**Kick-off: 50 mL conical centrifuge tube**

Research and hospital laboratories need a disposable tube in which they can measure, mix, spin, freeze and pour one sample. They buy by the case and throw each tube away after use. We plan 100 million a year.

**Equipment it must fit**
- Rack holes of 30.2 mm at 36 mm pitch, and heating blocks bored 29.8 mm.
- Conical seats, 70° included and 15 mm high.
- Centrifuge buckets with 120 mm from the seat's tip to the lid.
- Drop-in strainers made for a 27.8 mm mouth.

**Duty**
- Spin 50 mL of watery sample at 16,000 × g, in fitted pockets that support tip, cone and wall.
- Freeze with 50 mL inside at −80 °C, and warm to 60 °C.
- Hold 0.95 bar inside without leaking, the specimen-transport test.
- Show the sample clearly, with a lasting scale from 5 to 50 mL. The 50 mL mark must be right within 1 mL.
- Leave at least half the circumference free for writing.
- Open and reclose in a gloved hand with no more than 0.5 N·m to open. If the closure turns, one and a half turns is the limit.
- Arrive sterile, survive wiping with 70% ethanol and dilute bleach, and put nothing into the sample.

It need not stand by itself or survive an autoclave.

**Mass and cost**
- No more than 15 g empty, since customers pay to burn it.
- Factory cost below 8 US cents, packed and sterile.

**Shop and suppliers**
We have clean-room moulding, blow moulding, extrusion, thermoforming, printing, automatic assembly and bagging. Outside firms supply tools, resins, rubber seals, films, labels, and gas or radiation sterilisation.

---

**What the sample does to the tube**

1. **Spinning is the heavy load.** At 16,000 × g, 50 g of water weighs 0.05 × 9.81 × 16,000 = 7.8 kN. Taking full acceleration over a 97 mm column gives at most 15.2 MPa at the tip. A free barrel of 13 mm inside radius and 1.05 mm wall would see 15.2 × 13.05 / 1.05 = 189 MPa, against about 30 MPa yield for polypropylene. The pocket must carry the wall; I only have to bridge small gaps.

2. **Pressure and ice size the top end.** The leak test pushes the closure up with 0.095 × π × 13.9² = 58 N. Frozen water grows 9%, so 50 mL needs 54.5 mL of room.

**A barrel squeezed between block and strainer**

3. **The neighbours almost fix the wall.** A 29.8 mm block outside and a 27.8 mm mouth leave 1.0 mm a side. I make the barrel 29.73 mm at its widest, with a 27.83 mm mouth. The wall is 1.05 mm, and 0.95 mm at the rim. Thickening the barrel to 1.5 mm below the mouth would add about 3.3 g and break the 15 g limit.

4. **Draft is 0.5° a side, inside and out.** A long core needs draft to come out. At 1° the tube would hold only about 53 mL below the plug, too little for the ice. At 0.5° it holds 57 mL.

5. **Clarified medical polypropylene, injection moulded.** Polystyrene is clearer but cracks too easily for spinning. Polycarbonate is tougher, but its price works against the 8 cent aim. Blow moulding would not hold the bore that the seal needs. The resin must be a grade stabilised for gamma radiation.

**A tip that carries the head over its own gate**

6. **The cone follows the seat:** 70° included and 15.2 mm high. It ends in a flat tip with an R1.5 edge.

7. **The gate sits in the middle of the tip.** A side gate would push the 113 mm core over and make the wall uneven. The gate pip ends 0.4 mm below the face, in a dimple 3 mm across and 0.51 mm deep. A torn gate may leave a stub of about 0.3 mm. On a pip only 0.2 mm deep it would stand 0.1 mm proud and carry the tube; here it ends 0.1 mm inside the face, and the tube rests on its flat. The cap's pip is 0.2 mm deep, so a stub may stand 0.1 mm proud there, where nothing rests on it.

8. **The floor is 1.8 mm.** Over the dimple 1.29 mm remains. As a plate held at its edge it sees 0.75 × 15.2 × (1.5 / 1.29)² = 15 MPa. A floor of 1.05 mm would leave 0.54 mm and see 88 MPa, past yield.

**Keeping it shut without a third piece**

9. **A screw cap, not a push-in stopper.** I estimate 107 N of squeeze all round a plastic sealing bead, still to be tested. At a friction of 0.15 that holds 16 N, and the test pushes with 58 N.

10. **A moulded plug seals; there is no liner or O-ring.** A separate seal adds a material against the sample, an assembly step and cost. The plug is a lip 4.5 mm long and 0.55 to 0.65 mm thick above its bead. The bead lies 3.8 mm below the rim and is 0.4 mm larger than the bore there. Pressure inside pushes the lip outward. The tube's rim stops on the cap's ceiling and makes a second seal.

11. **Two thread starts with 6 mm lead.** A single start at the same 3 mm pitch would need (3.8 + 0.45) / 3 = 1.42 turns, backlash included, just to jack the bead out. Within the limit that leaves almost no thread to hold the cap while pressure escapes. One ridge with 6 mm lead would be quick enough but would catch on one side and tip the cap. Two starts release in 450°, or 1¼ turns. The bead leaves the mouth after about 255°, so pressure escapes while the thread still holds the cap.

12. **The thread holds itself.** Its lead angle is about 3.5°, and a friction of 0.15 gives 8.5°. The ridges overlap 0.65 mm a side.

**A cap that can be pulled off its tool**

13. **High-density polyethylene.** It stays tough at −80 °C and is soft enough for the lip to give more than the neck. It also stretches: the cap's crests are 30.2 mm inside and the skirt about 31.8 mm, so the thread strips off its core at about 5% stretch. An unscrewing core would lengthen the cycle and complicate the tool. Sloping flanks and rounded crests help the thread slide off.

14. **The top thickens inward.** It is 1.25 mm over the rim, 1.6 mm at the plug and 2.1 mm in the middle. I size it for three times the test, 2.85 bar. A plain 1.25 mm top has 0.94 mm left under its gate dimple and, reckoned at that thickness, reaches 0.525 × 0.285 × 15.75² / 0.94² = 42 MPa even with its edge held, against about 25 MPa yield at room temperature. With 1.79 mm left, the same sum gives 12 MPa. The real edge is softer; I estimate 21 MPa, to be tested.

15. **Grip and flange.** Closing at 0.6 N·m needs 600 / 17.3 = 35 N at the cap's surface, so it has 88 flutes about 0.3 mm deep. A plain 35 mm flange gives the stripper ring a mouth face 1.05 mm wide.

**A scale that ethanol cannot wipe off**

16. **The ticks are moulded.** They run from 5 to 50 mL in 2.5 mL steps, 19 in all, at heights worked out from the inside shape. Steps of 1 mL would crowd them to 1.7 mm. They stand 0.05 mm proud, because sunk ticks would notch the wall and need raised steel that scores it at ejection. A 12° ramp on the upper side lets the cavity slide off. The longest covers 56° of arc.

**Making**

- **Tube:** a 64-cavity mould with tip insert, polished core and two neck slides. At an assumed 12 s cycle it makes 19,200 an hour, or the year's need in 5,200 hours. The slides open sideways, so the neck under the cap is straight. The ring seams on cone and barrel stand 0.03 mm high, clear of rim and bore.
- **Cap:** a 64-cavity mould gated in the top. The cavity opens, the centre pin draws back so the plug can bend inward, and the stripper ring pushes the cap off.
- **Print:** numerals and a writing patch go on the treated barrel. Neither is in the model yet.
- **Bought:** resins, ink, bags and radiation.

**Assembly**

1. Mould both pieces in the clean room; check for flash and oval mouths.
2. Treat, print and cure the tube.
3. Hold it upright, lower the cap and screw it home at 0.6 N·m.
4. Sample for volume, leaks and spin strength.
5. Bag, seal and irradiate. Gas would not get past the closed seal.

**Check against the brief**

- 30.2 mm holes: met, 0.47 mm clear just under the cap. Rack pitch: met, 1 mm between caps of upright tubes; two that lean towards each other can touch.
- 29.8 mm blocks: met only at nominal size, 0.07 mm clear just under the cap. Moulding scatter of 0.2 mm can use that up, and such a tube stops short of full depth: missed at worst tolerance. Warming to 60 °C adds about 0.15 mm, so even a nominal tube may then sit tight near the cap. Before release the barrel must lose 0.2 + 0.15 − 0.07 = 0.28 mm, say 0.3 mm, below the cap, while the neck keeps its size for thread and seal. The step between them has still to be worked out, and the spin test must cover the thinner wall. The model still lacks this slimmer barrel.
- Conical seat: met, 70° and 15.2 mm. Lid height: met, 115.8 mm.
- Strainer mouth: met only at nominal size, 27.83 mm against 27.8 mm. Scatter of 0.2 mm can bring it to 27.63 mm, where the fit isn't shown; the strainers' own play must be measured, and the bore widened if they bind, with the cap's plug to match.
- 16,000 × g: to be tested. A plain 30.2 mm hole leaves 1 mm a side at the shoulder, so the rating holds only in a fitted pocket. The cap then presses on the rim with up to 0.03 × 16,000 = 480 N, which belongs in the test.
- 0.95 bar: stress in the middle of the top is 1.275 × 0.095 × 15.75² / 1.79² = 9.4 MPa even with a free edge, and 0.75 × 0.095 × 15.75² / 1.25² = 11 MPa at the thin edge if that is held, against about 25 MPa yield at room temperature. The transport test applies from −40 to 55 °C, and warm polyethylene yields sooner: these stresses have still to be compared with its yield at 55 °C, and leakage is to be tested over the whole range.
- −80 to 60 °C: to be tested. Of the 0.4 mm squeeze, scatter may take 0.2 mm and cold about 0.13 mm, leaving 0.07 mm. Long warm storage relaxes the lip and uses most of that; the rim is then the reserve. Polypropylene is also brittle when frozen.
- Room for ice: met, 57 mL against 54.5 mL.
- Scale range: met, 19 moulded ticks from 5 to 50 mL. Lasting numerals: not shown; their ink must be wiped with ethanol and bleach. 50 mL within 1 mL: to be tested; 0.2 mm on the bore shifts it by 0.7 mL.
- Writing space: met, 304° free of ticks.
- Turns: met, 1¼. Opening torque: to be tested, estimated at 0.3 N·m once the plastics have relaxed, and higher on a freshly closed tube. Closed at 0.6 N·m, that one may exceed the 0.5 N·m limit; the closing torque must then come down and the leak test be run again.
- Clear view, ethanol, bleach, sterility and clean contact: to be tested. Only the two plastics touch the sample.
- Mass: met, about 13 g.
- 100 million a year: cycle times to be tested.
- Cost: not costed; the sum for a packed, sterile tube must be set against 8 cents before release. Two pieces, commodity resins and a stripped thread serve it.

design.py (build123d, millimetres) builds the pieces and their assembly, and ends with product, the parts list, where each made piece names the folder of its shop programs. Its other words: bodies: what moves as one, the first standing still; joints: a tree, each at 0 in the pose drawn; holds_by: the pair that keeps a setting, or hand, or load; stops: copies that meet at the end of a range; order: each copy with the way it comes from, and how far; show: about six seconds of the product at work; stands: false if it is held, hung or bolted down; comes_out: pulls right out; tube: a soft hose that may be pinched shut; yearly: how many are made in a year; spec: the ratings, loads, sizes and flows of such a product; lead: screwed in along its way.

FILE: design.py
"""50 mL conical centrifuge tube with a two-start screw cap and plug seal."""
from math import cos, pi, radians, tan

from build123d import *


HEIGHT = 115.8

# Tube; barrel (29.7 under the cap) and cone fit the standard "tube 50" holes: 30.2 to 31, and 29.8 in blocks
SHOULDER_D = 28.2
DRAFT = 0.5
CONE_H = 15.2
CONE_ANGLE = 35  # a side
WALL = 1.05  # leaves a mouth of 27.8
FLOOR = 1.8  # carries the liquid's head over the gate dimple
TIP_R = 1.5
SHOULDER_R = 1.0
CONE_SEAM_Z = 8.5  # where the mould's tip insert ends
NECK_SEAM_Z = 98.8  # where the mould's neck slides begin
SEAM_R, SEAM_H = 0.2, 0.03  # the seams' round and height; so flat that the cone's is no undercut
RIM_R = 0.2
LEAD_IN = 0.5  # at the mouths of tube and cap

# Scale, in mL
FIRST_ML, STEP_ML, NOMINAL_ML = 5, 2.5, 50
TICK_W = 0.6
TICK_H = 0.05  # engraved in the mould, so that they stand on an unnotched wall
TICK_FLANK, TICK_RAMP = 35, 12  # degrees, below and above; the cavity slides off over the ramp
TICK_START = 175  # degrees from +x
TICK_LONG, TICK_SHORT = 56, 48  # degrees of arc

# Cap
CAP_H = 13
CAP_DRAFT = 1
CAP_D = 34.6  # over the ribs, at the flange
CAP_TOP = 1.25  # thickness over the rim
PANEL, PANEL_D = 2.1, 14  # the top's thickness in the middle, which bears 3 x the test pressure
PANEL_EDGE = 1.6  # its thickness at the plug
CAP_EDGE_R = 1.3
FLANGE_D, FLANGE_H = 35, 0.8
FLUTES, FLUTE_W, FLUTE_DEPTH, FLUTE_R = 88, 0.95, 0.4, 0.3  # FLUTE_DEPTH: before rounding
CAP_BORE = 31.9  # at the mouth
CAP_INSIDE_R = 0.8

# Plug seal: a thin lip that stands clear of the bore and presses on it with a bead near its end
PLUG_H, PLUG_GAP = 4.5, 0.05
PLUG_ROOT_W, PLUG_TIP_W = 0.65, 0.35
PLUG_ROOT_R, PLUG_TIP_R = 0.3, 0.1
BEAD_BELOW_RIM, BEAD_W, BEAD_R = 3.8, 0.2, 0.4
BEAD_RAMP = 0.9  # length of its upper side, over which it strips from the mould
PLUG_NOSE = 0.4  # lead-in, a side
SQUEEZE = 0.4  # on the diameter; moulding scatter may take 0.2 of it, and -80 C 0.13

# Gate pips, which end below the face in dished dimples
GATE_D, DISH = 1.2, 0.1  # DISH: the dimple's depth beyond the pip's end
CAP_DIMPLE_D, CAP_GATE_SUNK = 3.4, 0.2
TIP_DIMPLE_D, TIP_GATE_SUNK = 3, 0.4  # a torn gate's stub, about 0.3 high, stays inside the face

STARTS, LEAD = 2, 6
THREAD_ARC = 450  # degrees of each ridge
RUN_OUT, RUN_OUT_DROP = 30, 0.6  # over these degrees each end sinks by so much
THREAD_D = 31.5  # over the tube's crests, at the lower end; both threads narrow upward by DRAFT
NUT_D = 30.2  # inside the cap's crests, at the lower end; the cap stretches 5% to strip off its core
CREST_W, CREST_R, FLANK = 0.9, 0.2, 30  # CREST_W: between the flanks, before rounding
RIDGE_H = 1.1  # from the crest to its foot inside the wall
THREAD_BELOW_RIM = 1.4

TAPER = tan(radians(DRAFT))
CAP_TAPER = tan(radians(CAP_DRAFT))
SLOPE = tan(radians(CONE_ANGLE))
RIM_Z = HEIGHT - CAP_TOP
CAP_Z = HEIGHT - CAP_H
CEILING = CAP_H - CAP_TOP
CONE_WALL = WALL / cos(radians(CONE_ANGLE))  # measured along the radius
KNEE_Z = CONE_H + (CONE_WALL - WALL) / (SLOPE - TAPER)  # where the bore meets the inside cone
RISE = LEAD * THREAD_ARC / 360
THREAD_Z = RIM_Z - THREAD_BELOW_RIM - RISE
RIDGE_W = CREST_W + (THREAD_D - NUT_D) / 2 * tan(radians(FLANK))  # halfway up the flanks that bear
NUT_Z = THREAD_Z - CAP_Z - RIDGE_W  # shut, the cap's ridges bear under the tube's


def barrel_r(z):
    return SHOULDER_D / 2 + (z - CONE_H) * TAPER


def cone_r(z):
    return SHOULDER_D / 2 + (z - CONE_H) * SLOPE


def bore_r(z):
    return barrel_r(z) - WALL


BEAD_CREST_R = bore_r(RIM_Z - BEAD_BELOW_RIM) + SQUEEZE / 2
PLUG_END_R = BEAD_CREST_R - PLUG_NOSE


def level(ml):
    """The height to which this volume fills the tube: the cone, then the tapered bore."""
    floor, knee = cone_r(FLOOR) - CONE_WALL, bore_r(KNEE_Z)
    in_cone = pi * (knee**3 - floor**3) / (3 * SLOPE)
    r = (knee**3 + 3 * TAPER * (1000 * ml - in_cone) / pi) ** (1 / 3)
    return KNEE_Z + (r - knee) / TAPER


def corners(sketch, *heights):
    """A half section's corners at these heights, from the axis outward."""
    return [v for v in sketch.vertices().sort_by(Axis.X) if v.X > 0.01 and any(abs(v.Y - z) < 0.001 for z in heights)]


def make_ridge(crest_r, way, z):
    """One start of the thread, rising from z and running out at both ends; way is 1 on the neck, -1 in the cap."""
    lean = tan(radians(FLANK))
    with BuildPart() as ridge:
        for angle in range(0, THREAD_ARC + 1, 10):
            to_end = min(angle, THREAD_ARC - angle)
            drop = RUN_OUT_DROP * max(0, 1 - to_end / RUN_OUT) ** 2
            up = LEAD * angle / 360
            foot_r = crest_r - up * TAPER - way * RIDGE_H
            height = RIDGE_H - drop
            with BuildSketch(Plane(Pos(0, 0, z + up) * Rot(0, 0, angle) * Plane.XZ.location)) as section:
                with Locations((foot_r + way * height / 2, 0)):  # tilted, so that the crest has draft
                    Trapezoid(CREST_W + 2 * height * lean, height, 90 - FLANK, rotation=CAP_DRAFT - 90 * way)
                fillet(section.vertices().sort_by(lambda v: abs(v.Y))[:2], CREST_R)
        loft()
    return ridge.part


def make_dimple(d, sunk):
    """The dished hollow round a gate pip, in a face at z = 0 that looks down."""
    with BuildPart() as dimple:
        with BuildSketch(Plane.XZ):
            with BuildLine():
                Polyline((d / 2, 0), (0, 0), (0, sunk), (GATE_D / 2, sunk))
                ThreePointArc((GATE_D / 2, sunk), ((GATE_D + d) / 4, sunk + DISH), (d / 2, 0))
            make_face()
        revolve(axis=Axis.Z)
    return dimple.part


def make_tube():
    ridge = make_ridge(THREAD_D / 2, 1, THREAD_Z)
    dimple = make_dimple(TIP_DIMPLE_D, TIP_GATE_SUNK)
    with BuildPart() as tube:
        # Tip, cone, barrel and neck
        with BuildSketch(Plane.XZ) as section:
            Polygon((0, 0), (cone_r(0), 0), (SHOULDER_D / 2, CONE_H), (barrel_r(CAP_Z), CAP_Z), (barrel_r(CAP_Z), RIM_Z),
                    (bore_r(RIM_Z), RIM_Z), (bore_r(KNEE_Z), KNEE_Z),
                    (cone_r(FLOOR) - CONE_WALL, FLOOR), (0, FLOOR), align=None)
            fillet(corners(section, 0), TIP_R)
            fillet(corners(section, FLOOR, CONE_H, KNEE_Z), SHOULDER_R)
            fillet(corners(section, RIM_Z)[0], LEAD_IN)
            fillet(corners(section, RIM_Z)[-1], RIM_R)
            # Seams
            sunk = SEAM_R - SEAM_H
            with Locations((cone_r(CONE_SEAM_Z) - sunk / cos(radians(CONE_ANGLE)), CONE_SEAM_Z),
                           (barrel_r(NECK_SEAM_Z) - sunk, NECK_SEAM_Z)):
                Circle(SEAM_R)
        revolve(axis=Axis.Z)
        add(dimple, mode=Mode.SUBTRACT)
        # Thread
        with PolarLocations(0, STARTS):
            add(ridge)
        flank, ramp = (TICK_H / tan(radians(a)) for a in (TICK_FLANK, TICK_RAMP))
        for i in range(round((NOMINAL_ML - FIRST_ML) / STEP_ML) + 1):
            z = level(FIRST_ML + i * STEP_ML)
            with BuildSketch(Plane.XZ.rotated((0, 0, TICK_START))):
                with Locations((barrel_r(z), z)):
                    Polygon((-TICK_H, -TICK_W / 2 - flank), (TICK_H, -TICK_W / 2 + flank),
                            (TICK_H, TICK_W / 2 - ramp), (-TICK_H, TICK_W / 2 + ramp), align=None)
            revolve(axis=Axis.Z, revolution_arc=TICK_SHORT if i % 2 else TICK_LONG)
    return tube.part


def make_cap():
    ridge = make_ridge(NUT_D / 2, -1, NUT_Z)
    dimple = make_dimple(CAP_DIMPLE_D, CAP_GATE_SUNK)
    stem_r = bore_r(RIM_Z) - PLUG_GAP
    bead_z, tip_z = CEILING - BEAD_BELOW_RIM, CEILING - PLUG_H
    with BuildPart() as cap:
        with BuildSketch(Plane.XZ) as section:
            # Flange, skirt, top and plug
            Polygon((CAP_BORE / 2 + LEAD_IN, 0), (FLANGE_D / 2, 0), (FLANGE_D / 2 - FLANGE_H * CAP_TAPER, FLANGE_H),
                    (CAP_D / 2, FLANGE_H), (CAP_D / 2 - (CAP_H - FLANGE_H) * CAP_TAPER, CAP_H), (0, CAP_H),
                    (0, CAP_H - PANEL), (PANEL_D / 2, CAP_H - PANEL), (stem_r - PLUG_ROOT_W, CAP_H - PANEL_EDGE),
                    (PLUG_END_R - PLUG_TIP_W, tip_z), (PLUG_END_R, tip_z),
                    (BEAD_CREST_R, bead_z - BEAD_W / 2), (BEAD_CREST_R, bead_z + BEAD_W / 2),
                    (stem_r - (BEAD_BELOW_RIM - BEAD_RAMP) * TAPER, bead_z + BEAD_RAMP), (stem_r, CEILING),
                    (CAP_BORE / 2 - (CEILING - LEAD_IN) * CAP_TAPER, CEILING), (CAP_BORE / 2, LEAD_IN), align=None)
            fillet(corners(section, CAP_H), CAP_EDGE_R)
            fillet(corners(section, CEILING)[-1], CAP_INSIDE_R)
            fillet([corners(section, CEILING)[0], *corners(section, CAP_H - PANEL_EDGE)], PLUG_ROOT_R)
            fillet(corners(section, bead_z - BEAD_W / 2, bead_z + BEAD_W / 2, bead_z + BEAD_RAMP), BEAD_R)
            fillet(corners(section, tip_z), PLUG_TIP_R)
        revolve(axis=Axis.Z)
        with Locations(Location((0, 0, CAP_H), (180, 0, 0))):
            add(dimple, mode=Mode.SUBTRACT)
        # Grip: round-bottomed flutes that lean with the skirt and run out in the rounded edge
        with BuildPart(mode=Mode.PRIVATE) as flute:
            with BuildSketch(Plane.XY.offset(FLANGE_H)):
                reach = FLUTE_DEPTH + 0.05
                half = FLUTE_W / 2 * reach / FLUTE_DEPTH
                root_r = CAP_D / 2 - FLUTE_DEPTH
                Polygon((root_r, 0), (root_r + reach, -half), (root_r + reach, half), align=None)
            extrude(amount=CAP_H, dir=(-CAP_TAPER, 0, 1))
            fillet(flute.edges().group_by(Axis.Z)[1].sort_by(Axis.X)[0], FLUTE_R)
        with PolarLocations(0, FLUTES):
            add(flute.part, mode=Mode.SUBTRACT)
        # Thread
        with PolarLocations(0, STARTS):
            add(ridge)
    return cap.part


if __name__ == "__main__":
    assembly = Compound(children=[
        Location((0, 0, 0)) * make_tube(),  # Tube-1
        Location((0, 0, CAP_Z)) * make_cap(),  # Cap-1
    ])

CAP_GRIP = [CAP_D / 2, 0, CAP_Z + CAP_H / 2]
TUBE_GRIP = [barrel_r(level(45)), 0, level(45)]
# Degrees from shut; on opening, the bead holds the cap down until the backlash is taken up
BEAD_IN = round(360 * (BEAD_BELOW_RIM - LEAD_IN) / LEAD)  # the bead is in the bore
BEAD_CLEAR = round(360 * BEAD_BELOW_RIM / LEAD)  # the bead has left the mouth
BACKLASH = round(360 * (LEAD / STARTS - 2 * RIDGE_W) / LEAD)
PLUG_TORQUE = 220  # N mm: 107 N all round the bead at a friction of 0.15
ENTRY_TORQUE = 280  # N mm, while the mouth wedges the bead inward
SHUT_TORQUE = 600  # N mm; half of it is left to break loose once the plastics have relaxed
RACK_DEPTH, CAP_LIFT = 70, 15
CAP_N = 0.03  # the cap's weight
FULL_N = 0.62  # weight with 50 mL of water
product = {
    "name": "50 mL conical centrifuge tube",
    "yearly": 100_000_000,
    "pieces": {
        "Tube": {"folder": "tube", "material": "PP medical", "finish": "clear"},
        "Cap": {"folder": "cap", "material": "HDPE", "finish": "#1690d2 plastic"},
    },
    "bodies": {"tube": ["Tube-1"], "cap": ["Cap-1"]},
    # At the end of its range the cap is off the thread and lifts straight away
    "joints": [{"name": "unscrew", "type": "screw", "on": "tube", "moves": "cap", "at": [0, 0, RIM_Z], "axis": [0, 0, 1],
                "pitch": LEAD, "range": [0, THREAD_ARC], "comes_out": True,
                "holds_by": ["Cap-1", "Tube-1"]}],  # the squeezed bead's friction, and a self-locking thread tightened on the rim
    "stops": [{"joint": "unscrew", "at": 0, "between": ["Cap-1", "Tube-1"]}],  # rim on ceiling
    # The cap drops straight until its ridges meet the tube's, and only then has to turn
    "order": [{"put": ["Tube-1"]}, {"put": ["Cap-1"], "from": [0, 0, 1], "travel": CAP_H, "lead": LEAD, "at": [0, 0, RIM_Z]}],
    "show": [{"move": {"unscrew": THREAD_ARC}, "seconds": 3}, {"move": {"unscrew": 0}, "seconds": 3}],
    "stands": False,  # it needs a rack, rotor or hand
    "spec": {
        "size": [FLANGE_D, FLANGE_D, HEIGHT],
        "grams": 13,
        "mates": [["Tube-1", "tube 50"]],
        "wetted": ["Tube-1", "Cap-1"],
        "meets": ["water", "ethanol", "bleach"],
        "range_c": [-80, 60],
        "rcf": 16000,  # only in a pocket that supports tip, cone and wall
        "bar": 0.95,
        "loads": [{"in": "Tube-1", "bar": 0.95}, {"in": "Cap-1", "bar": 0.95}],
        "acts": [
            {"act": "tube from hole", "mate": "tube 50 hole", "from": 0, "to": RACK_DEPTH, "grip": "Tube-1", "at": TUBE_GRIP,
             "by": ["weight"], "curve": [[0, FULL_N], [RACK_DEPTH, FULL_N]], "source": "worked"},
            {"act": "screw cap open", "joint": "unscrew", "from": 0, "to": THREAD_ARC, "grip": "Cap-1", "at": CAP_GRIP,
             "hold": "Tube-1", "by": [["Cap-1", "Tube-1"]], "source": "worked",
             "curve": [[0, 0], [1, SHUT_TORQUE / 2], [4, PLUG_TORQUE], [BACKLASH + BEAD_IN, PLUG_TORQUE],
                       [BACKLASH + BEAD_CLEAR, 2], [THREAD_ARC, 0.1]]},
            {"act": "lift the freed cap off", "mate": "its own neck", "from": 0, "to": CAP_LIFT, "grip": "Cap-1", "at": CAP_GRIP,
             "hold": "Tube-1", "by": ["weight"], "curve": [[0, CAP_N], [CAP_LIFT, CAP_N]], "source": "worked"},
            {"act": "set the cap on", "mate": "its own neck", "from": CAP_LIFT, "to": 0, "grip": "Cap-1", "at": CAP_GRIP,
             "hold": "Tube-1", "by": ["weight", "thread starts meeting"], "source": "usual value",
             "curve": [[CAP_LIFT, -CAP_N], [0.5, -CAP_N], [0, 2]]},
            {"act": "screw cap close", "joint": "unscrew", "from": THREAD_ARC, "to": 0, "grip": "Cap-1", "at": CAP_GRIP,
             "hold": "Tube-1", "by": [["Cap-1", "Tube-1"]], "source": "worked",
             "curve": [[THREAD_ARC, 0.1], [BEAD_CLEAR, 2], [BEAD_IN + 10, ENTRY_TORQUE], [BEAD_IN, PLUG_TORQUE],
                       [4, PLUG_TORQUE], [0, SHUT_TORQUE]]},
            {"act": "tube into hole", "mate": "tube 50 hole", "from": RACK_DEPTH, "to": 0, "grip": "Tube-1", "at": TUBE_GRIP,
             "by": ["weight"], "curve": [[RACK_DEPTH, -FULL_N], [0, -FULL_N]], "source": "worked"},
        ],
    },
}
